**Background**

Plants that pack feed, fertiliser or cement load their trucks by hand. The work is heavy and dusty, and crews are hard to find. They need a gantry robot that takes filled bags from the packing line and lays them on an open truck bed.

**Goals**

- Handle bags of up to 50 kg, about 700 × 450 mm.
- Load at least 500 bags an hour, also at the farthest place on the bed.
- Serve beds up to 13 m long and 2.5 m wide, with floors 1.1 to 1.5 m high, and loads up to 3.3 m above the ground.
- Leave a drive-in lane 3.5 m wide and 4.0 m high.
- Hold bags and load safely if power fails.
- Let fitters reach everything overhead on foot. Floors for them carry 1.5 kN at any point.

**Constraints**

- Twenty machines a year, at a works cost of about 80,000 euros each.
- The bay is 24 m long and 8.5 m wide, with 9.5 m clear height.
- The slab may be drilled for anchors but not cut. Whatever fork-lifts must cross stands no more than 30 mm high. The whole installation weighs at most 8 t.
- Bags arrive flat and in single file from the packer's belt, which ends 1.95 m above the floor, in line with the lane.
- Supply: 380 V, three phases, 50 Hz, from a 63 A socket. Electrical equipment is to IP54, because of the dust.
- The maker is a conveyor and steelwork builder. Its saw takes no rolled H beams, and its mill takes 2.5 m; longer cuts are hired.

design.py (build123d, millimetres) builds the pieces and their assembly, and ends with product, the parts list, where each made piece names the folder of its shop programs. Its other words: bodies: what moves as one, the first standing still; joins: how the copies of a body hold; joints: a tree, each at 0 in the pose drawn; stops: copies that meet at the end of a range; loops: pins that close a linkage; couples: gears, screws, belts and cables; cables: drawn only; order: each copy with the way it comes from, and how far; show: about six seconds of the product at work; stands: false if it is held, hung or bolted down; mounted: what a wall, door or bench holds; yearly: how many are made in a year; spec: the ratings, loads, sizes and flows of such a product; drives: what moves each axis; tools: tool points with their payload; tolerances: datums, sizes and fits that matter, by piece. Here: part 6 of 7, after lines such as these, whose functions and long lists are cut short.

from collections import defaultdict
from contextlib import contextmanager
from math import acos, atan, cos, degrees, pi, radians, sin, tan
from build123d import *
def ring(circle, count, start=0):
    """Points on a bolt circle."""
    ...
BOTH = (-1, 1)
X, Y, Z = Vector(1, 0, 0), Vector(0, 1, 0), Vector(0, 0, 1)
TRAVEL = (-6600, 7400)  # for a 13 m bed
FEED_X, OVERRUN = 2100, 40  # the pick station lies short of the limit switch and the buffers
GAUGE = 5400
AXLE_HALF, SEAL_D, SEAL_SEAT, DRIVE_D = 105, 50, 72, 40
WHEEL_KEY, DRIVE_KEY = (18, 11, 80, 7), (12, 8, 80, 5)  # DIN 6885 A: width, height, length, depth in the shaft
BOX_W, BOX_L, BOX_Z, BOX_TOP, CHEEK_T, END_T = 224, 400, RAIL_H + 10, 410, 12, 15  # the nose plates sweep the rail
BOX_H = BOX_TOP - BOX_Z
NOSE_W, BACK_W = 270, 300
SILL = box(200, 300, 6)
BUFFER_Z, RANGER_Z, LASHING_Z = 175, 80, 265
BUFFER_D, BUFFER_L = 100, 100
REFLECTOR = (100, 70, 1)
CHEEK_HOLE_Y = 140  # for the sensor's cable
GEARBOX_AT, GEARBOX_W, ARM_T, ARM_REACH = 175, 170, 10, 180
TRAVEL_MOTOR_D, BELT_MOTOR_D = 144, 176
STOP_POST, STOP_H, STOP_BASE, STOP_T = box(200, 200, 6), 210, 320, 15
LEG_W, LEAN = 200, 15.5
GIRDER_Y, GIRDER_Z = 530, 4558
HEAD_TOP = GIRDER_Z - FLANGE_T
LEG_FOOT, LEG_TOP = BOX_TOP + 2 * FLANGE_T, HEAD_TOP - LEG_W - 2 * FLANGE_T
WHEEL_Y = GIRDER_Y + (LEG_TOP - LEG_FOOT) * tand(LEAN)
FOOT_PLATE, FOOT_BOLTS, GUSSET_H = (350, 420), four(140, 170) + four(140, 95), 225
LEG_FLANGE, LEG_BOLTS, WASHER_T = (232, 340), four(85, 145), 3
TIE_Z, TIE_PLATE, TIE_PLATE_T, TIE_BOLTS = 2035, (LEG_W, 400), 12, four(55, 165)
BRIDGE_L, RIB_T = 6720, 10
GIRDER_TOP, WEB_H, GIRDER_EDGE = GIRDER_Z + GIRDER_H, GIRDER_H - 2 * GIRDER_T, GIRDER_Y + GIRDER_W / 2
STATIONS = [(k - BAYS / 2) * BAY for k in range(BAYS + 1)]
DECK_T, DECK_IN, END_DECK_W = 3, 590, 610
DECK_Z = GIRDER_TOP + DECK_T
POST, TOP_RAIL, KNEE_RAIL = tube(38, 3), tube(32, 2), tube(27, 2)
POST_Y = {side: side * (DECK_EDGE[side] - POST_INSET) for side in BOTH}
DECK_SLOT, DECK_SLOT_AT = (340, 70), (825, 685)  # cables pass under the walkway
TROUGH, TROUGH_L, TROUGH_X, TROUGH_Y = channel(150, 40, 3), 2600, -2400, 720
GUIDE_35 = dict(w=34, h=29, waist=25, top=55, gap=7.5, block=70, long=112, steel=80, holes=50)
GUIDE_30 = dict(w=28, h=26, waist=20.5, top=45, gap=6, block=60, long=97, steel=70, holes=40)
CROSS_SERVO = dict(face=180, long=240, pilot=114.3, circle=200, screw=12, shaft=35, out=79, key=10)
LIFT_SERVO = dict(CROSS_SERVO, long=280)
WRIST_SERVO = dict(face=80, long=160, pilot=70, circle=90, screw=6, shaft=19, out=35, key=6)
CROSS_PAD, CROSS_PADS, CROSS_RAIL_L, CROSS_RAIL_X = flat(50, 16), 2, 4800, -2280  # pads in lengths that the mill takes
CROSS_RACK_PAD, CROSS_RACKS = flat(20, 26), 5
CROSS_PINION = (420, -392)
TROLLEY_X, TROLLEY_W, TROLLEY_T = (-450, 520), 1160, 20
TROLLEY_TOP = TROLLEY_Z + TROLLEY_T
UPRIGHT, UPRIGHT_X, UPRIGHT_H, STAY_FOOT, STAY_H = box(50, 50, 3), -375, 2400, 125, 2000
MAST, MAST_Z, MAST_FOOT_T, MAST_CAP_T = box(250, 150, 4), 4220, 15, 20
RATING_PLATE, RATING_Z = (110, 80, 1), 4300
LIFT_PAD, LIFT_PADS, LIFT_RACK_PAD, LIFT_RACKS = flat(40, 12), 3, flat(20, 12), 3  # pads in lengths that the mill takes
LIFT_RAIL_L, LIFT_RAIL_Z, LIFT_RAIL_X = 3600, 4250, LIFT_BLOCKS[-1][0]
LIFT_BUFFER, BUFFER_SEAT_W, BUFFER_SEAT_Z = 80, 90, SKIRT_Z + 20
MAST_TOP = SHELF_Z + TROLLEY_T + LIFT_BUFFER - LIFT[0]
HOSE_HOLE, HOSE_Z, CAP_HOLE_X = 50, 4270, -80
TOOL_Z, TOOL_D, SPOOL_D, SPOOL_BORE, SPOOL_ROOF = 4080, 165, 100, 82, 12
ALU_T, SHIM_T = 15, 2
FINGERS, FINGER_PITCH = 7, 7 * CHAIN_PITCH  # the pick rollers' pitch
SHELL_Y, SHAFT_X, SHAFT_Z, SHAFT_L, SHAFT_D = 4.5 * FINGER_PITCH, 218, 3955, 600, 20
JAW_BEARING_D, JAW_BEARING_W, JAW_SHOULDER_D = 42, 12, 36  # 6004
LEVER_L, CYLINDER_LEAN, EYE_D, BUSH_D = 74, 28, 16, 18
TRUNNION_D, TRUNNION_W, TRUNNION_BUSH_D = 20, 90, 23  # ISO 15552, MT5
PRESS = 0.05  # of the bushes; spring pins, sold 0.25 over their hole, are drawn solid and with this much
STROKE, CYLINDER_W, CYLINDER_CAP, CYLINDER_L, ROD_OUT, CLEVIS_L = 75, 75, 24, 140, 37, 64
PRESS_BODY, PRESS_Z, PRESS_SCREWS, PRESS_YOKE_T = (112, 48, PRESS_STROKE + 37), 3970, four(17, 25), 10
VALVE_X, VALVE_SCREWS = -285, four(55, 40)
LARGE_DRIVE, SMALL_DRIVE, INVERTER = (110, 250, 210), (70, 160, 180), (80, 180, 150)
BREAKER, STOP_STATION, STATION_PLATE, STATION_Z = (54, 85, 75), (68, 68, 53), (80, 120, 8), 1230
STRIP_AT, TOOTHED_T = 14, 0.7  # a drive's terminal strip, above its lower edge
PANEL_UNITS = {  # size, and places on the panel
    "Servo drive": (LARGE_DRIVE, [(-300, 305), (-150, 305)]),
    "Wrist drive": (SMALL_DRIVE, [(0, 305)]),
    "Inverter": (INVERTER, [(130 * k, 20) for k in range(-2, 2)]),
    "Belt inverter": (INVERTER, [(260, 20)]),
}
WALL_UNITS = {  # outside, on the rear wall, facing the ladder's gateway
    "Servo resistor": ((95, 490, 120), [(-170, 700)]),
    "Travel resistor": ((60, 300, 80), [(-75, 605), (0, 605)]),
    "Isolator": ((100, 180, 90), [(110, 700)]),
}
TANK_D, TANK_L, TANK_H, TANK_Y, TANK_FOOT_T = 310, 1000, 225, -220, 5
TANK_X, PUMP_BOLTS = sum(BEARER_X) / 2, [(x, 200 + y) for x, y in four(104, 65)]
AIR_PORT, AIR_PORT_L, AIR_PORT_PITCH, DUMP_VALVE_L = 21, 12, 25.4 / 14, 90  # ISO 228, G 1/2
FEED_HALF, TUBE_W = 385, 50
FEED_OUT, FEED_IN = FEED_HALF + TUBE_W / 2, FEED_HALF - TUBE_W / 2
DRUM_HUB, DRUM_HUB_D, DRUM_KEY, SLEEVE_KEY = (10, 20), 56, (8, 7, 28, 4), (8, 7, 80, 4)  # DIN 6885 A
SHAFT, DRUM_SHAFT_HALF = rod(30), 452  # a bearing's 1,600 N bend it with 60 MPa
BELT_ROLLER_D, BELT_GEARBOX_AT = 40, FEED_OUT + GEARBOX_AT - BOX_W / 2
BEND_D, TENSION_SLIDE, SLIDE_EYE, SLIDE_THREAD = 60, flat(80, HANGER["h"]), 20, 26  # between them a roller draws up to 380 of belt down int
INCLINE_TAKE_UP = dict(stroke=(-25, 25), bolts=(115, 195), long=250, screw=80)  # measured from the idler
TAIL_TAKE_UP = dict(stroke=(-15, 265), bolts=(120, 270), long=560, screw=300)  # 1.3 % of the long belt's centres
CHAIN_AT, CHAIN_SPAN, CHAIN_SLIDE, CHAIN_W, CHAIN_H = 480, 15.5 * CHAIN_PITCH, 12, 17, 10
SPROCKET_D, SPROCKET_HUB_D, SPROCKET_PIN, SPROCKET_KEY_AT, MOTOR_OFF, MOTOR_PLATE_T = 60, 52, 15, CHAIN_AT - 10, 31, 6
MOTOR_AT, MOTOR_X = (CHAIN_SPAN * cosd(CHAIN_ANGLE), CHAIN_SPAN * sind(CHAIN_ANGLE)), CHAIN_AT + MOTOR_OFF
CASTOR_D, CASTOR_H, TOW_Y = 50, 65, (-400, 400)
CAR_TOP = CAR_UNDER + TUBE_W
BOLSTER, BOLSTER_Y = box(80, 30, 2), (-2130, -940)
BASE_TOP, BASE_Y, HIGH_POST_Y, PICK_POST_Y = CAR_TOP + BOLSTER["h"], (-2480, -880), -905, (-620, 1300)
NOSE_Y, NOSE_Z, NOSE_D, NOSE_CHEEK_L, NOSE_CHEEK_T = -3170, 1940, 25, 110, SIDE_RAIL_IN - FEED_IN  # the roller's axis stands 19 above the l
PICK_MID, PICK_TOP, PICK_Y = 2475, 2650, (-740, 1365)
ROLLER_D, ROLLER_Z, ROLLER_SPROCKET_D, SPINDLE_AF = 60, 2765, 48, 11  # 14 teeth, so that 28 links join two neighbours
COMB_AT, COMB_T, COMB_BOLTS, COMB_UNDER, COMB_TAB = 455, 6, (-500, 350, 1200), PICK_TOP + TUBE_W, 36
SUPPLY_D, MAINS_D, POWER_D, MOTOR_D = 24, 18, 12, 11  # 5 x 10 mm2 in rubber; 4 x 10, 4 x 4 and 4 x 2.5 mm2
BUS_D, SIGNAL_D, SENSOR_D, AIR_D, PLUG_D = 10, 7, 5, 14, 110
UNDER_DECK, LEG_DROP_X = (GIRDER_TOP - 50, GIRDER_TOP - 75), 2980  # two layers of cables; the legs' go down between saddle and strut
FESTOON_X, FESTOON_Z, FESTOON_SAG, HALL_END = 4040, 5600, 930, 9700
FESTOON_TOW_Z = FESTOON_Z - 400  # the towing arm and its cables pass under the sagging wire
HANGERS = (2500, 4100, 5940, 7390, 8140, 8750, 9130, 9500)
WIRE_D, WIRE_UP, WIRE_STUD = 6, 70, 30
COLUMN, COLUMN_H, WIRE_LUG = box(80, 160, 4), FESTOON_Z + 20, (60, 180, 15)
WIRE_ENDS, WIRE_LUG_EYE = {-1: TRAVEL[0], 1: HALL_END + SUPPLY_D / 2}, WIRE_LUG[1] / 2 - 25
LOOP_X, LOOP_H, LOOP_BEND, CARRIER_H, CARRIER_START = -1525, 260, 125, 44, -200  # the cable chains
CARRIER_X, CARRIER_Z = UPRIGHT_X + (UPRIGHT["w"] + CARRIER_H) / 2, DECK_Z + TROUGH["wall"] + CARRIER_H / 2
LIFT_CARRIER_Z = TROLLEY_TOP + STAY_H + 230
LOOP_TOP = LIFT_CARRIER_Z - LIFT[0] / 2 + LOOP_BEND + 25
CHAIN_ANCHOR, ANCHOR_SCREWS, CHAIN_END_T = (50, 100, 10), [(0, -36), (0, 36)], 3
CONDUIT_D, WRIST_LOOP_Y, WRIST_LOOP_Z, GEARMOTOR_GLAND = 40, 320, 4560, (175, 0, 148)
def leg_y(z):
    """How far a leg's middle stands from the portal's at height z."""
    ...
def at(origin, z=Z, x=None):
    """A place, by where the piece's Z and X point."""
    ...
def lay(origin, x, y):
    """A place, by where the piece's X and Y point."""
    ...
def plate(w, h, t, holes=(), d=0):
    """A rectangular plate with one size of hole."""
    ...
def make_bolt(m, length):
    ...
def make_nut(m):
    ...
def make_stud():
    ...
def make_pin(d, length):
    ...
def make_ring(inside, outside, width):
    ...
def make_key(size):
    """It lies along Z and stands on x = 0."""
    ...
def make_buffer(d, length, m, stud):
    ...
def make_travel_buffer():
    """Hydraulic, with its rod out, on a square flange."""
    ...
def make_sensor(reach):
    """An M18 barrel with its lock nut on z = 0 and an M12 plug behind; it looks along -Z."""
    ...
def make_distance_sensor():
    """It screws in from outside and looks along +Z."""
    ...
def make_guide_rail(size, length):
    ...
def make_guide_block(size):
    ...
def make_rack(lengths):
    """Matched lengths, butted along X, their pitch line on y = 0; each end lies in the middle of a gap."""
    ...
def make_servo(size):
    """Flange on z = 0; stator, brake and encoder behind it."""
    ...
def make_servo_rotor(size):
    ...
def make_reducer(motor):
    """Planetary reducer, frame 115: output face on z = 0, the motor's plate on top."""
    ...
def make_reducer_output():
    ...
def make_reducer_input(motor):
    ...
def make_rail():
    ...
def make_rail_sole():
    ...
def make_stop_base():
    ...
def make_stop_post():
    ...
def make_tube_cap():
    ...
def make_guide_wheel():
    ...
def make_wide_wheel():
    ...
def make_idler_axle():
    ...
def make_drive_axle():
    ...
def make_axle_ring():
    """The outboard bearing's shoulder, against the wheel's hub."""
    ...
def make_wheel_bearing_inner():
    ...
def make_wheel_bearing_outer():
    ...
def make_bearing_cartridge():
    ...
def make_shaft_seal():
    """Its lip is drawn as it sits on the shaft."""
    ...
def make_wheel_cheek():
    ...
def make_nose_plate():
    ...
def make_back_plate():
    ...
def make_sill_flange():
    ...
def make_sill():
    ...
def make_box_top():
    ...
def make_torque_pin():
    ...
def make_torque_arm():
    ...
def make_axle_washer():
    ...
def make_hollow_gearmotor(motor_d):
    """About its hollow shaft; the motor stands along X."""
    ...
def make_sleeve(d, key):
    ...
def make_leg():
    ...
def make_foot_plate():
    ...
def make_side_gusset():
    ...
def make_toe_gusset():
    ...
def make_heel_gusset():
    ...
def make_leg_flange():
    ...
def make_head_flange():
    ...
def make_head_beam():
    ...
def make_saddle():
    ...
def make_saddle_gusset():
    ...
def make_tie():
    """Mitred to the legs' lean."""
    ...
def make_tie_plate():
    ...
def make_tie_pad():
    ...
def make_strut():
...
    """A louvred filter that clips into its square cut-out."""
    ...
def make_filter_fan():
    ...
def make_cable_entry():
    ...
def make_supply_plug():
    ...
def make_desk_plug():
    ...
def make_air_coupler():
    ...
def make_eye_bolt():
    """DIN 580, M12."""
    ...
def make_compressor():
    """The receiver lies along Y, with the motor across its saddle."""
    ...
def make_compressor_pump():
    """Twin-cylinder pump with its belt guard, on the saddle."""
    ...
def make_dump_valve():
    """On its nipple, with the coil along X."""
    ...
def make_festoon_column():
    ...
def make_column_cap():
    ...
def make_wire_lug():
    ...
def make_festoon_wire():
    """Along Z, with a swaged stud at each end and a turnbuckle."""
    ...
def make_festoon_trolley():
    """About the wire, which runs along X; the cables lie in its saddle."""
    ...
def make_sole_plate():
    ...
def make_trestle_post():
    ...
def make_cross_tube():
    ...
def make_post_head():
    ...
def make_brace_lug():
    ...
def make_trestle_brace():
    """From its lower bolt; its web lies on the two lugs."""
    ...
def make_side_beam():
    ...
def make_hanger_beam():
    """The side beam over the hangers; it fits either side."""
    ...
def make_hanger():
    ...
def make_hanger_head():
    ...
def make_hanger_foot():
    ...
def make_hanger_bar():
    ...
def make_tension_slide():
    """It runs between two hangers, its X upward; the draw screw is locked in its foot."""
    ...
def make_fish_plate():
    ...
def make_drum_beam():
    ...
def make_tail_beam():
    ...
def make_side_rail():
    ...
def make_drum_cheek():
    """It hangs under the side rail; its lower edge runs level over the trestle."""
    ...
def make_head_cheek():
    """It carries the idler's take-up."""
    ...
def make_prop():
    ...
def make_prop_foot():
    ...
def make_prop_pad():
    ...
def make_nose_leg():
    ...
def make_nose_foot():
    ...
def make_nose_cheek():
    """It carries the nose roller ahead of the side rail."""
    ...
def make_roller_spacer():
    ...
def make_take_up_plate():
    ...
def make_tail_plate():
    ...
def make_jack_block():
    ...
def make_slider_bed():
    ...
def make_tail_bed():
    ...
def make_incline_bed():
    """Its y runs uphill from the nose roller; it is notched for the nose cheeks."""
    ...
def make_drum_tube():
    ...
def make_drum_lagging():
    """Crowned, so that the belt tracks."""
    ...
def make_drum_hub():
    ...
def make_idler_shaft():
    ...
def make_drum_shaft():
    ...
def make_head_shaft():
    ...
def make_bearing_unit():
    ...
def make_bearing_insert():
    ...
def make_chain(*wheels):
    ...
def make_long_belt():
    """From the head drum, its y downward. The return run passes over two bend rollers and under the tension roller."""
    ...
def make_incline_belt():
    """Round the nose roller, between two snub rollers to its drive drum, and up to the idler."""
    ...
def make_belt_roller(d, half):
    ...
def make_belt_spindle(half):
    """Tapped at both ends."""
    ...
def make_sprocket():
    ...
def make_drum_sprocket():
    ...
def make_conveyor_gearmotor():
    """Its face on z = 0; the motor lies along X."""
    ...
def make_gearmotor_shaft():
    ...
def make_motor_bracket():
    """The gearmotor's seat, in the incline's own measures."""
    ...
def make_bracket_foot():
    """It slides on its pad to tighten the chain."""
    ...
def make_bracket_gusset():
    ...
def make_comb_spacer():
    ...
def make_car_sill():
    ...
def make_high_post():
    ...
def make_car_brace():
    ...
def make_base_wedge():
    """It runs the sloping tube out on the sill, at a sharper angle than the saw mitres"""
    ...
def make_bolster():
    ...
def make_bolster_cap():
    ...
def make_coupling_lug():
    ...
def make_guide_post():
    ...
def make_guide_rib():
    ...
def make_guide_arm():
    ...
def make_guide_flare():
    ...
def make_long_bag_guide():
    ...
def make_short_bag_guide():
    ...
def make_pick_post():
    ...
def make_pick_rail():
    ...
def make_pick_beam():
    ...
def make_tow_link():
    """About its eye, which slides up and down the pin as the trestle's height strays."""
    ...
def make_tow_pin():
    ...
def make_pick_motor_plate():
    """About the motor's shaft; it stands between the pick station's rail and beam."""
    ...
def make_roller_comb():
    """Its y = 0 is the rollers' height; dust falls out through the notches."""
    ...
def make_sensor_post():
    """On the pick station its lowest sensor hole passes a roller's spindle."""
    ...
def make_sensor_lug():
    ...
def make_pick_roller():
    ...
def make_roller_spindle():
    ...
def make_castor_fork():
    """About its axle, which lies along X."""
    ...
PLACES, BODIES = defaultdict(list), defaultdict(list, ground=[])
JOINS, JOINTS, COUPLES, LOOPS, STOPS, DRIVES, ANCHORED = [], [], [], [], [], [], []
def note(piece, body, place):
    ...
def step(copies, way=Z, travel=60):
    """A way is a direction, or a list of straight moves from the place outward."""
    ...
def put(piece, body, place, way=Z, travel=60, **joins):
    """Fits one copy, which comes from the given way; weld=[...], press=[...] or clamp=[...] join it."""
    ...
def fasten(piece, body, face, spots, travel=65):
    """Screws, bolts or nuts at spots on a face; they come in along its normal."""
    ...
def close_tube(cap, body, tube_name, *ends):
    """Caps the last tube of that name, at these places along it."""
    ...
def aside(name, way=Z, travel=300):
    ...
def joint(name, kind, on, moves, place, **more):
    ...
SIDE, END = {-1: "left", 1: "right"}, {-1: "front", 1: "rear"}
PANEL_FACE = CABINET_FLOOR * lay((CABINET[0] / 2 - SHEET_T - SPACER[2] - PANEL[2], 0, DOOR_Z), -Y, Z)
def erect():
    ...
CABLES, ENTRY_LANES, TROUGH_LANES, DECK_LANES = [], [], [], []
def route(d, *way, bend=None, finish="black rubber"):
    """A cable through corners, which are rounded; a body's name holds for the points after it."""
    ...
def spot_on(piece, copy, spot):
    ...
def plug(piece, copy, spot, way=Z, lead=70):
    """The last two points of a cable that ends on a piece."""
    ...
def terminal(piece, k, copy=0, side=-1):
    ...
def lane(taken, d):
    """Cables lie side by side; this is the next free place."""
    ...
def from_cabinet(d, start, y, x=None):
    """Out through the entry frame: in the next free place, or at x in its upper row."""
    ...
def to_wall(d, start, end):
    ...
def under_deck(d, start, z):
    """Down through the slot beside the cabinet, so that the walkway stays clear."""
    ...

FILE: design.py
def wire_panel():
    def patch(d, a, b, proud=160, finish="black rubber"):
        x = PANEL_FACE.position.X - proud
        route(d, "portal", a, (x, a.Y, a.Z), (x, b.Y, b.Z), b, finish=finish)

    drives = [(piece, copy) for piece in ("Inverter", "Belt inverter", "Wrist drive", "Servo drive") for copy in range(len(PLACES[piece]))]
    feeds = [("Branch breaker", copy) for copy in (0, 0, 1, 1, 1, 0)] + [("Servo breaker", copy) for copy in range(2)]
    to_wall(MAINS_D, terminal("Terminal row", 0), terminal("Isolator", 1))
    patch(MAINS_D, terminal("Terminal row", 0, side=1), terminal("Main breaker", 1))
    patch(MAINS_D, terminal("Main breaker", 0, side=1), terminal("Contactor", 0, 1))
    patch(MAINS_D, terminal("Contactor", 0, 1, 1), terminal("Contactor", 2, 0, 1))
    for breaker, copy in sorted({*feeds, ("Branch breaker", 2)}):
        patch(MAINS_D, terminal("Contactor", 2), terminal(breaker, 1, copy, 1))
    for (piece, copy), (breaker, n) in zip(drives, feeds):
        patch(POWER_D if piece == "Servo drive" else MOTOR_D, terminal(breaker, 1, n), terminal(piece, 0, copy), PANEL_UNITS[piece][0][2] + 50)
    patch(MAINS_D, terminal("Main breaker", 2, side=1), terminal("Branch breaker", 1, 3, 1))
    patch(MOTOR_D, terminal("Branch breaker", 1, 3), terminal("Power supply", 0))
    patch(POWER_D, terminal("Servo drive", 4), terminal("Servo drive", 4, 1), 260)  # the two share their DC link and a resistor
    for k, (piece, resistor, copy) in enumerate((("Servo drive", "Servo resistor", 0), ("Inverter", "Travel resistor", 0), ("Inverter", "Travel resistor", 1))):
        to_wall(MOTOR_D if k else POWER_D, terminal(piece, 4, copy), terminal(resistor, 0, copy))
        to_wall(SENSOR_D, terminal("Terminal row", 3 + k), terminal(resistor, 1, copy))
    for k, source, finish in ((3, terminal("PLC", 12, side=1), "green plastic"), (5, terminal("Safety relay", 3, side=1), "yellow plastic")):
        chain = [source] + [terminal(piece, k, copy) for piece, copy in drives]
        for a, b in zip(chain, chain[1:]):
            patch(SENSOR_D, a, b, 235, finish)
    for k, load in enumerate((terminal("Safety relay", 0, side=1), terminal("PLC", 0, side=1))):
        patch(SENSOR_D, terminal("Power supply", k, side=1), load, finish="blue plastic")
    for copy in range(2):
        patch(SENSOR_D, terminal("Safety relay", copy), terminal("Contactor", 1, copy), finish="blue plastic")
    for k, unit in ((5, terminal("Safety relay", 2)), (6, terminal("PLC", 13)), (7, terminal("Safety relay", 3)), (9, terminal("Safety relay", 4))):
        patch(SENSOR_D, terminal("Terminal row", k, side=1), unit, finish="blue plastic")  # thermal switches, desk, stop buttons, valve supply
    patch(SENSOR_D, terminal("Terminal row", 10, side=1), terminal("PLC", 0), finish="green plastic")
    patch(SENSOR_D, terminal("Safety relay", 4, side=1), terminal("PLC", 3, side=1), finish="blue plastic")
    relay, supply = terminal("Safety relay", 1, side=1), terminal("Power supply", 3, side=1)
    route(SENSOR_D, "portal", relay, relay - X * 230, *plug("Stop button", 0, (0, 0, -45), -Z), finish="yellow plastic")
    route(SENSOR_D, "portal", supply, supply - X * 90, *plug("Filter fan", 0, (0, 0, -75), -Z), finish="blue plastic")
    for copy, body in enumerate(["portal"] * 3 + [f"{end} door" for end in END.values()]):  # the first is the bridge's
        start, end = terminal("Terminal row", -1 - copy), plug("Earth stud", copy, (0, 0, 12))
        way = ["portal", start, start - X * 90] if copy else [*from_cabinet(SIGNAL_D, start, GIRDER_EDGE + 40), (end[0].X, GIRDER_EDGE + 40, end[0].Z)]
        slack = [] if body == "portal" else [(end[0].X, end[0].Y, start.Z - 150)]
        route(SIGNAL_D, *way, *slack, body, *end, finish="#9acd32 plastic")


def cross_loop(y, end):
    """It rolls in the trough as the trolley moves."""
    return [(LOOP_X, y, CARRIER_Z), (LOOP_X, y, CARRIER_Z + LOOP_H), "trolley", (end, y, CARRIER_Z + LOOP_H)]


def lift_loop(y, past=0):
    """It leans on the upright and rolls down with the mast; the cables go on past the chain's two brackets."""
    return [(CARRIER_X, y, LIFT_CARRIER_Z - past), (CARRIER_X, y, LOOP_TOP), (CAP_HOLE_X, y, LOOP_TOP),
            "mast", (CAP_HOLE_X, y, MAST_TOP + MAST_CAP_T + CHAIN_ANCHOR[0] - past)]


def trough_lane(d):
    return TROUGH_Y - TROUGH["w"] / 2 + 12 + lane(TROUGH_LANES, d)


def through_chain(y):
    """Out of the cross chain's bracket, and in along the carrier arm."""
    turn = CARRIER_X + LOOP_BEND - 25
    return [*cross_loop(y, turn), (turn, TROLLEY_W / 2 - 40, CARRIER_Z + LOOP_H), (CARRIER_X, TROLLEY_W / 2 - 140, CARRIER_Z + LOOP_H)]


def to_trolley(d, start):
    """Under the walkway, and up into the trough through the middle slot."""
    y, z, (x, slot_y) = trough_lane(d), UNDER_DECK[0], DECK_SLOT_AT
    narrow = slot_y + (y - TROUGH_Y) * 0.4
    return [*under_deck(d, start, z), (GAUGE / 2, y, z), (x + 300, narrow, z), (x - 400, narrow, CARRIER_Z + 50), (TROUGH_X + TROUGH_L - 200, y, CARRIER_Z), *through_chain(y)]


def down_mast(y):
    """Up the upright behind its stay, over the lift loop and in through the mast's cap."""
    back = UPRIGHT["h"] + 5 + y
    return [(CARRIER_X, back, CARRIER_Z + LOOP_H), (CARRIER_X, back, TROLLEY_TOP + STAY_H), *lift_loop(y, 2 * CHAIN_ANCHOR[0])]


def wrist_loop(y):
    """1.1 m of slack, for half a turn either way round the mast."""
    back = WRIST_LOOP_Y + y
    return [(CAP_HOLE_X, y, HOSE_Z), (VALVE_X + 55, y, HOSE_Z), (VALVE_X + 55, back, HOSE_Z), (VALVE_X + 30, back, WRIST_LOOP_Z),
            "gripper", (VALVE_X, y, WRIST_LOOP_Z), spot_on("Valve terminal", 0, (0, y, 140))]


def wire_trolley():
    def carry(d, *way, **look):
        route(d, *way, bend=LOOP_BEND, **look)

    for y in (TROUGH_Y - CARRIER_H, TROUGH_Y, TROUGH_Y + CARRIER_H):
        carry(CARRIER_H, "portal", (CARRIER_START, y, CARRIER_Z), *cross_loop(y, UPRIGHT_X - CHAIN_ANCHOR[0] / 2), finish="black plastic")
    for side in BOTH:
        carry(CARRIER_H, "trolley", *lift_loop(side * CARRIER_H / 2), finish="black plastic")
    low, (x, y) = TROLLEY_TOP + 12, CROSS_PINION
    for side, d, k in ((1, POWER_D, 1), (-1, SIGNAL_D, 2)):
        def socket(name, size, lead):
            return plug(f"{name} servo", 0, (side * size["face"] / 5, 0, size["long"]), lead=lead)

        off, top = 8 * side, socket("Cross", CROSS_SERVO, 50)
        carry(d, *to_trolley(d, terminal("Servo drive", k)), (CARRIER_X, 170 + off, low), (x - 130 + off, 170 + off, low), (x - 130 + off, top[0].Y, low), top[0] - X * (130 - off), *top)
        end = socket("Lift", LIFT_SERVO, 80 - off)
        carry(d, *to_trolley(d, terminal("Servo drive", k, 1)), (-205 + off, 260, low), (-205 + off, -300, low), (-205 + off, end[0].Y, end[0].Z), *end)
        carry(d, *to_trolley(d, terminal("Wrist drive", k)), *down_mast(24 * side), (CAP_HOLE_X, 24 * side, MAST_Z + 500), *socket("Wrist", WRIST_SERVO, 100))
    carry(BUS_D, *to_trolley(BUS_D, terminal("Terminal row", 10)), *down_mast(-8), *wrist_loop(-8))
    for copy in range(len(PLACES["Cross switch"])):
        end = plug("Cross switch", copy, (0, 0, 26), lead=40)
        carry(SENSOR_D, *to_trolley(SENSOR_D, terminal("Servo drive", 6)), (CARRIER_X, 380, end[0].Z), *end)
        end = plug("Lift switch", copy, (0, 0, 56), lead=160)
        carry(SENSOR_D, *to_trolley(SENSOR_D, terminal("Servo drive", 6, 1)), (CARRIER_X, end[0].Y, end[0].Z), *end)
    y, deck = trough_lane(AIR_D), DECK_Z + AIR_D / 2
    outlet, beside, turn = plug("Dump valve", 0, (0, 0, DUMP_VALVE_L), lead=160)[::-1], TROUGH_Y + 230, TROUGH_X + TROUGH_L + 150
    carry(AIR_D, "portal", *outlet, (-TANK_X, beside, deck), (turn, beside, deck), (turn, y, CARRIER_Z), *through_chain(y), *down_mast(8), *wrist_loop(8))
    carry(CONDUIT_D, "mast", spot_on("Conduit gland", 0, (0, 0, 5)), *wrist_loop(0)[1:], finish="black plastic")  # corrugated conduit round bus cable and hose


def pipe_gripper():
    for n, sy in enumerate(BOTH):
        ports = [plug("Jaw cylinder", 2 * n + k, (58, 0, z), X, 60) for k in range(2) for z in (CYLINDER_CAP / 2 - CYLINDER_L, -CYLINDER_CAP / 2)]
        ports += [plug("Press cylinder", n, (x, 0, PRESS_BODY[2])) for x in (-10, 10)]
        for k, end in enumerate(ports):
            start = plug("Valve terminal", 0, (20 * k - 50, sy * 60, 24), Y * sy, 150 - 10 * k)[::-1]
            route(8, "gripper", *start, (end[0].X, sy * (300 - 10 * k), TOOL_Z + 90), *end, finish="white plastic")
        for k, sx in enumerate(BOTH):
            start, end = plug("Valve terminal", 0, (sx * 60, sy * 60, 10), Y * sy, 120)[::-1], plug("Jaw cylinder", 2 * n + k, (-41, 0, -50), -X, 30)
            route(4, "gripper", *start, (end[0].X, sy * 260, TOOL_Z + 10), *end)


def under_girder(d, start, sx):
    """Under the rear walkway to one end of the bridge, and down past the girder."""
    off, z = lane(DECK_LANES, d), UNDER_DECK[1]
    x, y = sx * (LEG_DROP_X + off / 2), GIRDER_EDGE + 20 + off
    along = [(GAUGE / 2, y, z), (x, y, z)] if sx < 0 else []
    return [*under_deck(d, start, z), *along, Vector(x, y + 30, HEAD_TOP - 40)]


def down_leg(d, start, sx, sy, z, layer):
    """Past the head beam and down a leg's outer face to the height z."""
    way = under_girder(d, start, sx)
    face, inset, y = (GAUGE + LEG_W) / 2 + 8 + 12 * layer, 85, sy * (220 - 12 * layer)
    return [*way, (way[-1].X, y, way[-1].Z), (sx * (face + 25), y, LEG_TOP - 30), *[(sx * face, sy * (leg_y(h) - inset), h) for h in (LEG_TOP - 250, z)]]


def wire_portal():
    for n, sx in enumerate(BOTH):
        drip = [spot_on("Travel gearmotor", n, (up, sx * ahead, out)) for up, ahead, out in ((470, 0, -10), (225, 135, 40), (225, 135, GEARBOX_W))]
        route(MOTOR_D, *down_leg(MOTOR_D, terminal("Inverter", 1, n), sx, -1, BOX_TOP + 420, 1), *drip, *plug("Travel gearmotor", n, (320, sx * 47.5, GEARBOX_W + 12), Y * sx, 90))
        station = plug("Stop station", n, (-sx * STOP_STATION[0] / 2, 0, STOP_STATION[2] / 2), X * -sx, 80)
        route(SENSOR_D, *down_leg(SENSOR_D, terminal("Terminal row", 7 + n), sx, -1, STATION_Z + 250, 0.4), *station)
        for k, sy in enumerate(BOTH):
            x, y = sx * ((GAUGE + BACK_W) / 2 + 7), sy * (WHEEL_Y + CHEEK_HOLE_Y)
            behind, end = sy * (WHEEL_Y - 260), plug("Distance sensor", 2 * n + k, (0, 0, -57), -Z, BOX_L / 2 + END_T - 57 - CHEEK_HOLE_Y)
            route(SENSOR_D, *down_leg(SENSOR_D, terminal("PLC", 5 + 2 * n + k), sx, sy, BOX_TOP + 620, 0),
                  (x, behind, BOX_TOP + 220), (x, behind, BOX_TOP - 20), (x, y, BOX_TOP - 20), (x, y, RANGER_Z), *end)
    for d, start, end in ((MOTOR_D, terminal("Branch breaker", 1, 2), plug("Compressor", 0, (-25, -175, TANK_H + TANK_D / 2 + 232), Y)),
                          (SENSOR_D, terminal("Terminal row", 9), plug("Dump valve", 0, (75, 0, 42), X, 40))):
        way, edge = under_girder(d, start, -1), END_DECK_W - BRIDGE_L / 2 + d
        route(d, *way, (way[-1].X, 300, way[-1].Z), (way[-1].X, end[0].Y, UNDER_DECK[1] - 50), (edge, end[0].Y, UNDER_DECK[1] - 50), (edge, end[0].Y, end[0].Z), *end)

    def to_car(d, start, layer):
        x, y, z = FEED_X + FEED_OUT + 12 * layer, (HIGH_POST_Y + PICK_POST_Y[0]) / 2, TIE_Z + LEG_W / 2 + 10
        return [*down_leg(d, start, 1, -1, z + 300, layer), ((GAUGE + LEG_W) / 2, y, z), "car", Vector(x, y, z)]

    way = to_car(MOTOR_D, terminal("Inverter", 1, 2), 2)
    route(MOTOR_D, *way, (way[-1].X, HIGH_POST_Y - 100, CAR_TOP), (way[-1].X, BOLSTER_Y[0], CAR_TOP), (FEED_X + MOTOR_X, BASE_Y[0], CAR_TOP),
          *plug("Conveyor gearmotor", 1, GEARMOTOR_GLAND, X, 200))
    way, end = to_car(MOTOR_D, terminal("Inverter", 1, 3), 3), plug("Conveyor gearmotor", 0, GEARMOTOR_GLAND, X, 200)
    x, y, rail = way[-1].X, way[-1].Y, PICK_MID + TUBE_W
    route(MOTOR_D, *way, (x, y, rail), (x, end[0].Y, rail), *end)
    for copy in range(4):
        end, near = plug("Bag sensor", copy, (0, 0, 58), lead=30), FEED_X - COMB_AT - 25
        route(SENSOR_D, *to_car(SENSOR_D, terminal("PLC", 9 + copy), 4), (x, y, rail), (near, y, rail), (near, end[0].Y, rail), (end[0].X, end[0].Y, PICK_TOP), *end)


def hang_service_hose():
    """For blowing off dust: it hangs from the compressor to a coil on the left sill."""
    x, y, sill = LEG_W / 2 + 25 - GAUGE / 2, TOW_Y[1], BOX_Z + (BOX_H + SILL["h"]) / 2
    put("Air coupler", "portal", at((-GAUGE / 2, y, sill + 12), -Y), rests=["Sill-1"])
    coil = [(-GAUGE / 2 + u, 2 * y + v, sill + 6 + 3 * k) for k, (u, v) in enumerate(ring(330, 4, 45) * 3)][::-1]
    route(10, "portal", *plug("Compressor", 0, (TANK_D / 2, 380, TANK_H), X, 250)[::-1], (x, y - 30, GIRDER_Z), (x, 2 * y, TIE_Z), *coil,
          *plug("Air coupler", 0, (0, 0, 0), -Z), bend=110, finish="red rubber")


def stand_column(sy):
    """At one end of the festoon's wire; returns the back of its lug, at the eye."""
    foot = at((FESTOON_X, WIRE_ENDS[sy] + sy * (WIRE_LUG[2] + COLUMN["h"] / 2), STOP_T), Z, X * sy)
    eye = lay((FESTOON_X, WIRE_ENDS[sy] + sy * WIRE_LUG[2], FESTOON_Z + WIRE_UP), X * -sy, Z)
    with aside(f"{END[sy]} column", Y * sy):
        base = put("Column base", "ground", foot * Pos(0, 0, -STOP_T / 2))
        column = put("Festoon column", "ground", foot, weld=[base])
        close_tube("Column cap", "ground", "Festoon column", COLUMN_H)
        for side in BOTH:
            put("Column gusset", "ground", foot * lay((0, side * COLUMN["h"] / 2, 0), Y * side, Z), Y * sy * side, 90, weld=[base, column])
        put("Wire lug", "ground", eye * Pos(0, -WIRE_LUG_EYE, -WIRE_LUG[2] / 2), Y * -sy, weld=[column])
    ANCHORED.append(base)
    return eye


def hang_festoon():
    """Supply, desk and conveyor cable hang in loops from trolleys, on a wire between two columns; the portal's arm tows them."""
    wire = FESTOON_Z + WIRE_UP
    carriers = [("portal", POST_Y[1])] + [(f"festoon trolley {k}", y) for k, y in enumerate(HANGERS, 1)]
    eyes = [stand_column(-1)]
    step([note("Festoon wire", "ground", at((FESTOON_X, WIRE_ENDS[-1], wire), Y, X)),
          *(note("Festoon trolley", name, at((FESTOON_X, y, wire), Z, Y)) for name, y in carriers[1:])], Y)
    eyes.append(stand_column(1))
    for eye in eyes:
        fasten("Nut M12", "ground", eye, [(0, 0)])
    for name, y in carriers[1:]:
        share = (HALL_END - y) / (HALL_END - POST_Y[1])
        joint(name, "slide", "ground", name, at((FESTOON_X, y, wire), Y), range=[share * end for end in TRAVEL])
        COUPLES.append({"follows": name, "drive": "travel", "ratio": share, "cable": True})
    belt_motor = plug("Belt gearmotor", 0, (320, 47.5, (GEARBOX_W + BELT_MOTOR_D) / 2 + 25), Y, 200)
    floor = [(belt_motor[0].X, y, MOTOR_D / 2) for y in (HALL_END, belt_motor[0].Y)]
    gland, z = terminal("Isolator", 0), UNDER_DECK[1]
    lane(ENTRY_LANES, SUPPLY_D)  # the supply drops past the entry frame
    for d, out, side, end in ((SUPPLY_D, ["portal", gland, Vector(gland.X, gland.Y, z)], 0, [spot_on("Supply plug", 0, (0, 0, 0))]),
                              (BUS_D, under_deck(BUS_D, terminal("Terminal row", 6), z), 1, [spot_on("Desk plug", 0, (0, 0, 0))]),
                              (MOTOR_D, under_deck(MOTOR_D, terminal("Belt inverter", 1), z), -1, floor + belt_motor)):
        x, y, loops = FESTOON_X + 19 * side, POST_Y[1] + 50 + 19 * side, []
        for (ahead, near), (body, far) in zip(carriers, carriers[1:]):
            low = ((FESTOON_TOW_Z + FESTOON_Z) / 2 if ahead == "portal" else FESTOON_Z) - FESTOON_SAG
            slope = 50 + (far - near - 350) * 0.3
            loops += [(x, near + 50, FESTOON_Z), (x, near + slope, low), body, (x, far - slope, low), (x, far - 50, FESTOON_Z)]
        post, foot = STATIONS[-1] + POST["d"] + SUPPLY_D, x - STOP_BASE
        route(d, *out, (post, out[-1].Y, z), (post, y - 100, z), (post, y, FESTOON_TOW_Z), (x, y, FESTOON_TOW_Z), *loops[1:],
              (x, HANGERS[-1] + 50, FESTOON_Z), "ground", (x, HALL_END, FESTOON_Z), (x, HALL_END, 2 * GUSSET_H), (foot, HALL_END, Vector(end[0]).Z), *end, bend=300)


def wire_up():
    put("Supply plug", "ground", at((FESTOON_X - STOP_BASE, HALL_END + 400, PLUG_D / 2), Y))
    put("Desk plug", "ground", at((FESTOON_X - STOP_BASE + 19, HALL_END - 500, 14), -Y))
    hang_festoon()
    wire_trolley()
    wire_portal()
    hang_service_hose()
    wire_panel()
    pipe_gripper()


erect()
wire_up()


def placed(piece, shape):
    return [place * shape for place in PLACES[piece]]


if __name__ == "__main__":
    assembly = Compound(children=[
        *placed("Stop base", make_stop_base()),  # Stop base
        *placed("Stop post", make_stop_post()),  # Stop post
        *placed("Tube cap", make_tube_cap()),  # Tube cap
        *placed("Rail", make_rail()),  # Rail
        *placed("Rail sole", make_rail_sole()),  # Rail sole
        *placed("Guide wheel", make_guide_wheel()),  # Guide wheel
        *placed("Wide wheel", make_wide_wheel()),  # Wide wheel
        *placed("Idler axle", make_idler_axle()),  # Idler axle
        *placed("Drive axle", make_drive_axle()),  # Drive axle
        *placed("Axle ring", make_axle_ring()),  # Axle ring
        *placed("Bearing cartridge", make_bearing_cartridge()),  # Bearing cartridge
        *placed("Wheel cheek", make_wheel_cheek()),  # Wheel cheek
        *placed("Nose plate", make_nose_plate()),  # Nose plate
        *placed("Back plate", make_back_plate()),  # Back plate
        *placed("Sill flange", make_sill_flange()),  # Sill flange
        *placed("Sill", make_sill()),  # Sill
        *placed("Box top", make_box_top()),  # Box top
        *placed("Torque pin", make_torque_pin()),  # Torque pin
        *placed("Torque arm", make_torque_arm()),  # Torque arm
        *placed("Axle washer", make_axle_washer()),  # Axle washer
        *placed("Leg", make_leg()),  # Leg
        *placed("Foot plate", make_foot_plate()),  # Foot plate
        *placed("Side gusset", make_side_gusset()),  # Side gusset
        *placed("Toe gusset", make_toe_gusset()),  # Toe gusset
        *placed("Heel gusset", make_heel_gusset()),  # Heel gusset
        *placed("Leg flange", make_leg_flange()),  # Leg flange
        *placed("Head flange", make_head_flange()),  # Head flange
        *placed("Head beam", make_head_beam()),  # Head beam
        *placed("Saddle", make_saddle()),  # Saddle
        *placed("Saddle gusset", make_saddle_gusset()),  # Saddle gusset
        *placed("Tie plate", make_tie_plate()),  # Tie plate
        *placed("Tie pad", make_tie_pad()),  # Tie pad
        *placed("Station plate", make_station_plate()),  # Station plate
        *placed("Strut", make_strut()),  # Strut
        *placed("Strut foot", make_strut_foot()),  # Strut foot
        *placed("Strut plate", make_strut_plate()),  # Strut plate
        *placed("Stiffener", make_stiffener()),  # Stiffener
        *placed("End beam", make_end_beam()),  # End beam
        *placed("Deck bearer", make_deck_bearer()),  # Deck bearer
        *placed("Edge bar", make_edge_bar()),  # Edge bar
        *placed("Edge bearer", make_edge_bearer()),  # Edge bearer
        *placed("Landing bar", make_landing_bar()),  # Landing bar
        *placed("Cross rail pad", make_cross_rail_pad()),  # Cross rail pad
        *placed("Cross rack pad", make_cross_rack_pad()),  # Cross rack pad
        *placed("Cross stop", make_cross_stop()),  # Cross stop
        *placed("Stop gusset", make_stop_gusset()),  # Stop gusset
        *placed("Striker", make_striker()),  # Striker
        *placed("Switch flag", make_switch_flag()),  # Switch flag
        *placed("Cross flag", make_cross_flag()),  # Cross flag
        *placed("Lift flag", make_lift_flag()),  # Lift flag
        *placed("Front arm", make_front_arm()),  # Front arm
        *placed("Rear arm", make_rear_arm()),  # Rear arm
        *placed("Knee brace", make_knee_brace()),  # Knee brace
        *placed("Knee foot", make_knee_foot()),  # Knee foot
        *placed("Arm foot", make_arm_foot()),  # Arm foot
        *placed("Edge tube", make_edge_tube()),  # Edge tube
        *placed("Ladder stay", make_ladder_stay()),  # Ladder stay
        *placed("Landing", make_landing()),  # Landing
        *placed("Step lug", make_step_lug()),  # Step lug
        *placed("Leg step", make_leg_step()),  # Leg step
        *placed("Upright stay", make_upright_stay()),  # Upright stay
        *placed("Front deck", make_front_deck()),  # Front deck
        *placed("Rear deck", make_rear_deck()),  # Rear deck
        *placed("End deck", make_end_deck()),  # End deck
        *placed("Service deck", make_service_deck()),  # Service deck
        *placed("Skirt side", make_skirt_side()),  # Skirt side
        *placed("Stay lug", make_stay_lug()),  # Stay lug
        *placed("Cable trough", make_cable_trough()),  # Cable trough
        *placed("Chain anchor", make_chain_anchor()),  # Chain anchor
        *placed("Post cap", make_post_cap()),  # Post cap
        *placed("Arm cap", make_arm_cap()),  # Arm cap
        *placed("Festoon arm", make_festoon_arm()),  # Festoon arm
        *placed("Edge cap", make_edge_cap()),  # Edge cap
        *placed("Stile cap", make_stile_cap()),  # Stile cap
        *placed("Frame cap", make_frame_cap()),  # Frame cap
        *placed("Post foot", make_post_foot()),  # Post foot
        *placed("Post", make_post()),  # Post
        *placed("Corner post", make_corner_post()),  # Corner post
        *placed("Front top rail", make_front_top_rail()),  # Front top rail
        *placed("Front knee rail", make_front_knee_rail()),  # Front knee rail
        *placed("Rear top rail", make_rear_top_rail()),  # Rear top rail
        *placed("Rear knee rail", make_rear_knee_rail()),  # Rear knee rail
        *placed("Short top rail", make_short_top_rail()),  # Short top rail
        *placed("Short knee rail", make_short_knee_rail()),  # Short knee rail
        *placed("Landing rail", make_landing_rail()),  # Landing rail
        *placed("Side top rail", make_side_top_rail()),  # Side top rail
        *placed("Side knee rail", make_side_knee_rail()),  # Side knee rail
        *placed("Front toe board", make_front_toe_board()),  # Front toe board
        *placed("Rear toe board", make_rear_toe_board()),  # Rear toe board
        *placed("Short toe board", make_short_toe_board()),  # Short toe board
        *placed("Side toe board", make_side_toe_board()),  # Side toe board
        *placed("Ladder stile", make_ladder_stile()),  # Ladder stile
        *placed("Ladder rung", make_ladder_rung()),  # Ladder rung
        *placed("Cage bar", make_cage_bar()),  # Cage bar
        *placed("Trolley plate", make_trolley_plate()),  # Trolley plate
        *placed("Guide plate", make_guide_plate()),  # Guide plate
        *placed("Skirt back", make_skirt_back()),  # Skirt back
        *placed("Skirt flange", make_skirt_flange()),  # Skirt flange
        *placed("Buffer shelf", make_buffer_shelf()),  # Buffer shelf
        *placed("Buffer seat", make_buffer_seat()),  # Buffer seat
        *placed("Cable upright", make_cable_upright()),  # Cable upright
        *placed("Carrier arm", make_carrier_arm()),  # Carrier arm
        *placed("Pinion", make_pinion()),  # Pinion
        *placed("Mast", make_mast()),  # Mast
        *placed("Mast face", make_mast_face()),  # Mast face
        *placed("Mast foot", make_mast_foot()),  # Mast foot
        *placed("Mast cap", make_mast_cap()),  # Mast cap
        *placed("Lift rail pad", make_lift_rail_pad()),  # Lift rail pad
        *placed("Lift rack pad", make_lift_rack_pad()),  # Lift rack pad
        *placed("Rack stop", make_rack_stop()),  # Rack stop
        *placed("Mast stop pad", make_mast_stop_pad()),  # Mast stop pad
        *placed("Mast stop", make_mast_stop()),  # Mast stop
        *placed("Wrist flange", make_wrist_flange()),  # Wrist flange
        *placed("Gripper plate", make_gripper_plate()),  # Gripper plate
        *placed("Gripper beam", make_gripper_beam()),  # Gripper beam
        *placed("End bar", make_end_bar()),  # End bar
        *placed("Top bar", make_top_bar()),  # Top bar
        *placed("Pillow block", make_pillow_block()),  # Pillow block
        *placed("Cylinder yoke", make_cylinder_yoke()),  # Cylinder yoke
        *placed("Jaw shaft", make_jaw_shaft()),  # Jaw shaft
        *placed("Jaw arm", make_jaw_arm()),  # Jaw arm
        *placed("Jaw lever", make_jaw_lever()),  # Jaw lever
        *placed("Finger bar", make_finger_bar()),  # Finger bar
        *placed("Finger", make_finger()),  # Finger
        *placed("Side plate", make_side_plate()),  # Side plate
        *placed("Press plate", make_press_plate()),  # Press plate
        *placed("Press pad", make_press_pad()),  # Press pad
        *placed("Cabinet shell", make_cabinet_shell()),  # Cabinet shell
        *placed("Cabinet floor", make_cabinet_floor()),  # Cabinet floor
        *placed("Cabinet roof", make_cabinet_roof()),  # Cabinet roof
        *placed("Cabinet apron", make_cabinet_apron()),  # Cabinet apron
        *placed("Cabinet lintel", make_cabinet_lintel()),  # Cabinet lintel
        *placed("Cabinet jamb", make_cabinet_jamb()),  # Cabinet jamb
        *placed("Mullion", make_mullion()),  # Mullion
        *placed("Mullion lug", make_mullion_lug()),  # Mullion lug
        *placed("Cabinet door", make_cabinet_door()),  # Cabinet door
        *placed("Spacer block", make_spacer_block()),  # Spacer block
        *placed("Mounting panel", make_mounting_panel()),  # Mounting panel
        *placed("Festoon column", make_festoon_column()),  # Festoon column
        *placed("Column cap", make_column_cap()),  # Column cap
        *placed("Wire lug", make_wire_lug()),  # Wire lug
        *placed("Column base", make_stop_base()),  # Column base
        *placed("Column gusset", make_side_gusset()),  # Column gusset
        *placed("Sole plate", make_sole_plate()),  # Sole plate
        *placed("Slider bed", make_slider_bed()),  # Slider bed
        *placed("Tail bed", make_tail_bed()),  # Tail bed
        *placed("Incline bed", make_incline_bed()),  # Incline bed
        *placed("Motor bracket", make_motor_bracket()),  # Motor bracket
        *placed("Bracket foot", make_bracket_foot()),  # Bracket foot
        *placed("Bracket gusset", make_bracket_gusset()),  # Bracket gusset
        *placed("Pick motor plate", make_pick_motor_plate()),  # Pick motor plate
        *placed("Trestle post", make_trestle_post()),  # Trestle post
        *placed("Post head", make_post_head()),  # Post head
        *placed("Cross tube", make_cross_tube()),  # Cross tube
        *placed("Car sill", make_car_sill()),  # Car sill
        *placed("High post", make_high_post()),  # High post
        *placed("Car brace", make_car_brace()),  # Car brace
        *placed("Base wedge", make_base_wedge()),  # Base wedge
        *placed("Bolster", make_bolster()),  # Bolster
        *placed("Bolster cap", make_bolster_cap()),  # Bolster cap
        *placed("Coupling lug", make_coupling_lug()),  # Coupling lug
        *placed("Pick post", make_pick_post()),  # Pick post
        *placed("Pick rail", make_pick_rail()),  # Pick rail
        *placed("Pick beam", make_pick_beam()),  # Pick beam
        *placed("Tow link", make_tow_link()),  # Tow link
        *placed("Tow pin", make_tow_pin()),  # Tow pin
        *placed("Comb spacer", make_comb_spacer()),  # Comb spacer
        *placed("Take up plate", make_take_up_plate()),  # Take up plate
        *placed("Tail plate", make_tail_plate()),  # Tail plate
        *placed("Jack block", make_jack_block()),  # Jack block
        *placed("Trestle brace", make_trestle_brace()),  # Trestle brace
        *placed("Brace lug", make_brace_lug()),  # Brace lug
        *placed("Side beam", make_side_beam()),  # Side beam
        *placed("Hanger beam", make_hanger_beam()),  # Hanger beam
        *placed("Hanger", make_hanger()),  # Hanger
        *placed("Hanger head", make_hanger_head()),  # Hanger head
        *placed("Hanger foot", make_hanger_foot()),  # Hanger foot
        *placed("Hanger bar", make_hanger_bar()),  # Hanger bar
        *placed("Tension slide", make_tension_slide()),  # Tension slide
        *placed("Fish plate", make_fish_plate()),  # Fish plate
        *placed("Tail beam", make_tail_beam()),  # Tail beam
        *placed("Drum beam", make_drum_beam()),  # Drum beam
        *placed("Side rail", make_side_rail()),  # Side rail
        *placed("Drum cheek", make_drum_cheek()),  # Drum cheek
        *placed("Head cheek", make_head_cheek()),  # Head cheek
        *placed("Prop", make_prop()),  # Prop
        *placed("Prop foot", make_prop_foot()),  # Prop foot
        *placed("Prop pad", make_prop_pad()),  # Prop pad
        *placed("Nose cheek", make_nose_cheek()),  # Nose cheek
        *placed("Nose leg", make_nose_leg()),  # Nose leg
        *placed("Nose foot", make_nose_foot()),  # Nose foot
        *placed("Roller spacer", make_roller_spacer()),  # Roller spacer
        *placed("Drum tube", make_drum_tube()),  # Drum tube
        *placed("Drum hub", make_drum_hub()),  # Drum hub
        *placed("Idler shaft", make_idler_shaft()),  # Idler shaft
        *placed("Drum shaft", make_drum_shaft()),  # Drum shaft
        *placed("Head shaft", make_head_shaft()),  # Head shaft

        *placed("Guide post", make_guide_post()),  # Guide post
        *placed("Guide arm", make_guide_arm()),  # Guide arm
        *placed("Guide rib", make_guide_rib()),  # Guide rib
        *placed("Long bag guide", make_long_bag_guide()),  # Long bag guide
        *placed("Short bag guide", make_short_bag_guide()),  # Short bag guide
        *placed("Guide flare", make_guide_flare()),  # Guide flare
        *placed("Sensor post", make_sensor_post()),  # Sensor post
        *placed("Sensor lug", make_sensor_lug()),  # Sensor lug
        *placed("Roller comb", make_roller_comb()),  # Roller comb
        *placed("Trolley rib", make_trolley_rib()),  # Trolley rib
        *placed("Girder", make_girder()),  # Girder
        *placed("Tie", make_tie()),  # Tie
        *placed("Wheel bearing inner", make_wheel_bearing_inner()),  # Wheel bearing inner
        *placed("Wheel bearing outer", make_wheel_bearing_outer()),  # Wheel bearing outer
        *placed("Shaft seal", make_shaft_seal()),  # Shaft seal
        *placed("Sealing cap", make_pin(SEAL_SEAT, 9)),  # Sealing cap
        *placed("Wheel key", make_key(WHEEL_KEY)),  # Wheel key
        *placed("Drive key", make_key(DRIVE_KEY)),  # Drive key
        *placed("Travel gearmotor", make_hollow_gearmotor(TRAVEL_MOTOR_D)),  # Travel gearmotor
        *placed("Travel sleeve", make_sleeve(DRIVE_D, DRIVE_KEY)),  # Travel sleeve
        *placed("Travel buffer", make_travel_buffer()),  # Travel buffer
        *placed("Cross buffer", make_buffer(BUFFER_D, BUFFER_L, 12, 18)),  # Cross buffer
        *placed("Lift buffer", make_buffer(LIFT_BUFFER, LIFT_BUFFER, 12, 18)),  # Lift buffer
        *placed("Distance sensor", make_distance_sensor()),  # Distance sensor
        *placed("Reflector", plate(*REFLECTOR)),  # Reflector
        *placed("Rating plate", plate(*RATING_PLATE)),  # Rating plate
        *placed("Cross chain end", make_chain_end(3)),  # Cross chain end
        *placed("Lift chain end", make_chain_end(2)),  # Lift chain end
        *placed("Cross switch", make_sensor(46)),  # Cross switch
        *placed("Lift switch", make_sensor(16)),  # Lift switch
        *placed("Bag sensor", make_sensor(14)),  # Bag sensor
        *placed("Cross rail", make_guide_rail(GUIDE_35, CROSS_RAIL_L)),  # Cross rail
        *placed("Cross block", make_guide_block(GUIDE_35)),  # Cross block
        *placed("Lift rail", make_guide_rail(GUIDE_30, LIFT_RAIL_L)),  # Lift rail
        *placed("Lift block", make_guide_block(GUIDE_30)),  # Lift block
        *placed("Cross rack", make_rack(CROSS_RACKS)),  # Cross rack
        *placed("Lift rack", make_rack(LIFT_RACKS)),  # Lift rack
        *placed("Cross reducer", make_reducer(CROSS_SERVO)),  # Cross reducer
        *placed("Cross output", make_reducer_output()),  # Cross output
        *placed("Cross input", make_reducer_input(CROSS_SERVO)),  # Cross input
        *placed("Cross servo", make_servo(CROSS_SERVO)),  # Cross servo
        *placed("Cross rotor", make_servo_rotor(CROSS_SERVO)),  # Cross rotor
        *placed("Lift reducer", make_reducer(LIFT_SERVO)),  # Lift reducer
        *placed("Lift output", make_reducer_output()),  # Lift output
        *placed("Lift input", make_reducer_input(LIFT_SERVO)),  # Lift input
        *placed("Lift servo", make_servo(LIFT_SERVO)),  # Lift servo
        *placed("Lift rotor", make_servo_rotor(LIFT_SERVO)),  # Lift rotor
        *placed("Wrist reducer", make_wrist_reducer()),  # Wrist reducer
        *placed("Wrist output", make_wrist_output()),  # Wrist output
        *placed("Wrist input", make_wrist_input()),  # Wrist input
        *placed("Wrist servo", make_servo(WRIST_SERVO)),  # Wrist servo
        *placed("Wrist rotor", make_servo_rotor(WRIST_SERVO)),  # Wrist rotor
        *placed("Jaw bearing inner", make_ring(SHAFT_D, 27, JAW_BEARING_W)),  # Jaw bearing inner
        *placed("Jaw bearing outer", make_ring(27.1, JAW_BEARING_D, JAW_BEARING_W)),  # Jaw bearing outer
        *placed("Shim", make_ring(SHAFT_D + 0.1, 28, SHIM_T)),  # Shim
        *placed("Trunnion bush", make_ring(TRUNNION_D, TRUNNION_BUSH_D + PRESS, ALU_T)),  # Trunnion bush
        *placed("Eye bush", make_ring(EYE_D, BUSH_D + PRESS, ALU_T)),  # Eye bush
        *placed("Jaw cylinder", make_jaw_cylinder()),  # Jaw cylinder
        *placed("Jaw piston", make_jaw_piston()),  # Jaw piston
        *placed("Rod clevis", make_rod_clevis()),  # Rod clevis
        *placed("Clevis pin", make_clevis_pin()),  # Clevis pin
        *placed("Press cylinder", make_press_cylinder()),  # Press cylinder
        *placed("Press ram", make_press_ram()),  # Press ram
        *placed("Valve terminal", make_valve_terminal()),  # Valve terminal
        *placed("Eye bolt", make_eye_bolt()),  # Eye bolt
        *placed("Filter fan", make_filter_fan()),  # Filter fan
        *placed("Outlet filter", make_vent()),  # Outlet filter
        *placed("Cable entry", make_cable_entry()),  # Cable entry
        *placed("Stop button", make_stop_button()),  # Stop button
        *placed("Stop station", make_switch_box(STOP_STATION, 5, 40)),  # Stop station
        *placed("Isolator", make_switch_box(WALL_UNITS["Isolator"][0], 6, 64)),  # Isolator
        *placed("Servo drive", make_panel_unit(LARGE_DRIVE)),  # Servo drive
        *placed("Wrist drive", make_panel_unit(SMALL_DRIVE)),  # Wrist drive
        *placed("Inverter", make_panel_unit(INVERTER)),  # Inverter
        *placed("Belt inverter", make_panel_unit(INVERTER)),  # Belt inverter
        *placed("Servo resistor", make_panel_unit(WALL_UNITS["Servo resistor"][0], 6)),  # Servo resistor
        *placed("Travel resistor", make_panel_unit(WALL_UNITS["Travel resistor"][0], 6)),  # Travel resistor
        *placed("PLC", make_rail_unit("PLC")),  # PLC
        *placed("Safety relay", make_rail_unit("Safety relay")),  # Safety relay
        *placed("Power supply", make_rail_unit("Power supply")),  # Power supply
        *placed("Contactor", make_rail_unit("Contactor")),  # Contactor
        *placed("Main breaker", make_rail_unit("Main breaker")),  # Main breaker
        *placed("Servo breaker", make_rail_unit("Servo breaker")),  # Servo breaker
        *placed("Branch breaker", make_rail_unit("Branch breaker")),  # Branch breaker
        *placed("Terminal row", make_rail_unit("Terminal row")),  # Terminal row
        *placed("Supply plug", make_supply_plug()),  # Supply plug
        *placed("Conduit gland", make_conduit_gland()),  # Conduit gland
        *placed("Desk plug", make_desk_plug()),  # Desk plug
        *placed("Door gasket", make_door_gasket()),  # Door gasket
        *placed("Hinge foot", make_hinge_foot()),  # Hinge foot
        *placed("Hinge head", make_hinge_head()),  # Hinge head
        *placed("Lock barrel", make_lock_barrel()),  # Lock barrel
        *placed("Lock handle", make_lock_handle()),  # Lock handle
        *placed("Lock cam", make_lock_cam()),  # Lock cam
        *placed("Air coupler", make_air_coupler()),  # Air coupler
        *placed("DIN rail", make_din_rail()),  # DIN rail
        *placed("Compressor", make_compressor()),  # Compressor
        *placed("Compressor pump", make_compressor_pump()),  # Compressor pump
        *placed("Dump valve", make_dump_valve()),  # Dump valve
        *placed("Festoon wire", make_festoon_wire()),  # Festoon wire
        *placed("Festoon trolley", make_festoon_trolley()),  # Festoon trolley
        *placed("Bearing unit", make_bearing_unit()),  # Bearing unit
        *placed("Bearing insert", make_bearing_insert()),  # Bearing insert
        *placed("Drum lagging", make_drum_lagging()),  # Drum lagging
        *placed("Drum key", make_key(DRUM_KEY)),  # Drum key
        *placed("Sleeve key", make_key(SLEEVE_KEY)),  # Sleeve key
        *placed("Belt gearmotor", make_hollow_gearmotor(BELT_MOTOR_D)),  # Belt gearmotor
        *placed("Belt sleeve", make_sleeve(SHAFT["d"], SLEEVE_KEY)),  # Belt sleeve
        *placed("Belt spindle", make_belt_spindle(FEED_IN)),  # Belt spindle
        *placed("Belt roller", make_belt_roller(BELT_ROLLER_D, FEED_IN)),  # Belt roller
        *placed("Bend spindle", make_belt_spindle(FEED_IN)),  # Bend spindle
        *placed("Bend roller", make_belt_roller(BEND_D, FEED_IN)),  # Bend roller
        *placed("Nose spindle", make_belt_spindle(FEED_IN)),  # Nose spindle
        *placed("Nose roller", make_belt_roller(NOSE_D, FEED_IN)),  # Nose roller
        *placed("Conveyor gearmotor", make_conveyor_gearmotor()),  # Conveyor gearmotor
        *placed("Gearmotor shaft", make_gearmotor_shaft()),  # Gearmotor shaft
        *placed("Sprocket", make_sprocket()),  # Sprocket
        *placed("Drum sprocket", make_drum_sprocket()),  # Drum sprocket
        *placed("Drum chain", make_chain((0, 0, SPROCKET_D), (CHAIN_SPAN, 0, SPROCKET_D))),  # Drum chain
        *placed("Pick chain", make_chain((0, 0, ROLLER_SPROCKET_D), (FINGER_PITCH / 2, -CHAIN_SPAN, SPROCKET_D), (FINGER_PITCH, 0, ROLLER_SPROCKET_D))),  # Pick chain
        *placed("Roller chain", make_chain((0, 0, ROLLER_SPROCKET_D), (FINGER_PITCH, 0, ROLLER_SPROCKET_D))),  # Roller chain
        *placed("Long belt", make_long_belt()),  # Long belt
        *placed("Incline belt", make_incline_belt()),  # Incline belt
        *placed("Roller spindle", make_roller_spindle()),  # Roller spindle
        *placed("Pick roller", make_pick_roller()),  # Pick roller
        *placed("Castor fork", make_castor_fork()),  # Castor fork
        *placed("Castor wheel", make_ring(10.1, CASTOR_D, 24)),  # Castor wheel
        *placed("Gate hinge", make_gate_hinge()),  # Gate hinge
        *placed("Gate leaf", make_gate_leaf()),  # Gate leaf
        *placed("Cage hoop", make_cage_hoop()),  # Cage hoop
        *placed("Bolt M8x20", make_bolt(8, 20)),  # Bolt M8x20
        *placed("Bolt M8x30", make_bolt(8, 30)),  # Bolt M8x30
        *placed("Bolt M8x35", make_bolt(8, 35)),  # Bolt M8x35
        *placed("Bolt M8x65", make_bolt(8, 65)),  # Bolt M8x65
        *placed("Bolt M10x20", make_bolt(10, 20)),  # Bolt M10x20
        *placed("Bolt M10x25", make_bolt(10, 25)),  # Bolt M10x25
        *placed("Bolt M10x30", make_bolt(10, 30)),  # Bolt M10x30
        *placed("Bolt M12x25", make_bolt(12, 25)),  # Bolt M12x25
        *placed("Bolt M12x30", make_bolt(12, 30)),  # Bolt M12x30
        *placed("Bolt M14x30", make_bolt(14, 30)),  # Bolt M14x30
        *placed("Bolt M14x35", make_bolt(14, 35)),  # Bolt M14x35
        *placed("Bolt M14x40", make_bolt(14, 40)),  # Bolt M14x40
        *placed("Bolt M16x30", make_bolt(16, 30)),  # Bolt M16x30
        *placed("Bolt M16x40", make_bolt(16, 40)),  # Bolt M16x40
        *placed("Bolt M16x45", make_bolt(16, 45)),  # Bolt M16x45
        *placed("Bolt M16x55", make_bolt(16, 55)),  # Bolt M16x55
        *placed("Bolt M20x40", make_bolt(20, 40)),  # Bolt M20x40
        *placed("Bolt M20x65", make_bolt(20, 65)),  # Bolt M20x65
        *placed("Nut M6", make_nut(6)),  # Nut M6
        *placed("Nut M10", make_nut(10)),  # Nut M10
        *placed("Nut M12", make_nut(12)),  # Nut M12
        *placed("Nut M14", make_nut(14)),  # Nut M14
        *placed("Nut M16", make_nut(16)),  # Nut M16
        *placed("Nut M20", make_nut(20)),  # Nut M20
        *placed("Washer M16", make_ring(17, 30, WASHER_T)),  # Washer M16
        *placed("Toothed washer", make_ring(6.4, 11, TOOTHED_T)),  # Toothed washer
        *placed("Earth stud", make_stud()),  # Earth stud
        *placed("Wall stud", make_stud()),  # Wall stud
        *placed("Jack screw", make_bolt(16, INCLINE_TAKE_UP["screw"])),  # Jack screw
        *placed("Tail screw", make_bolt(16, TAIL_TAKE_UP["screw"])),  # Tail screw
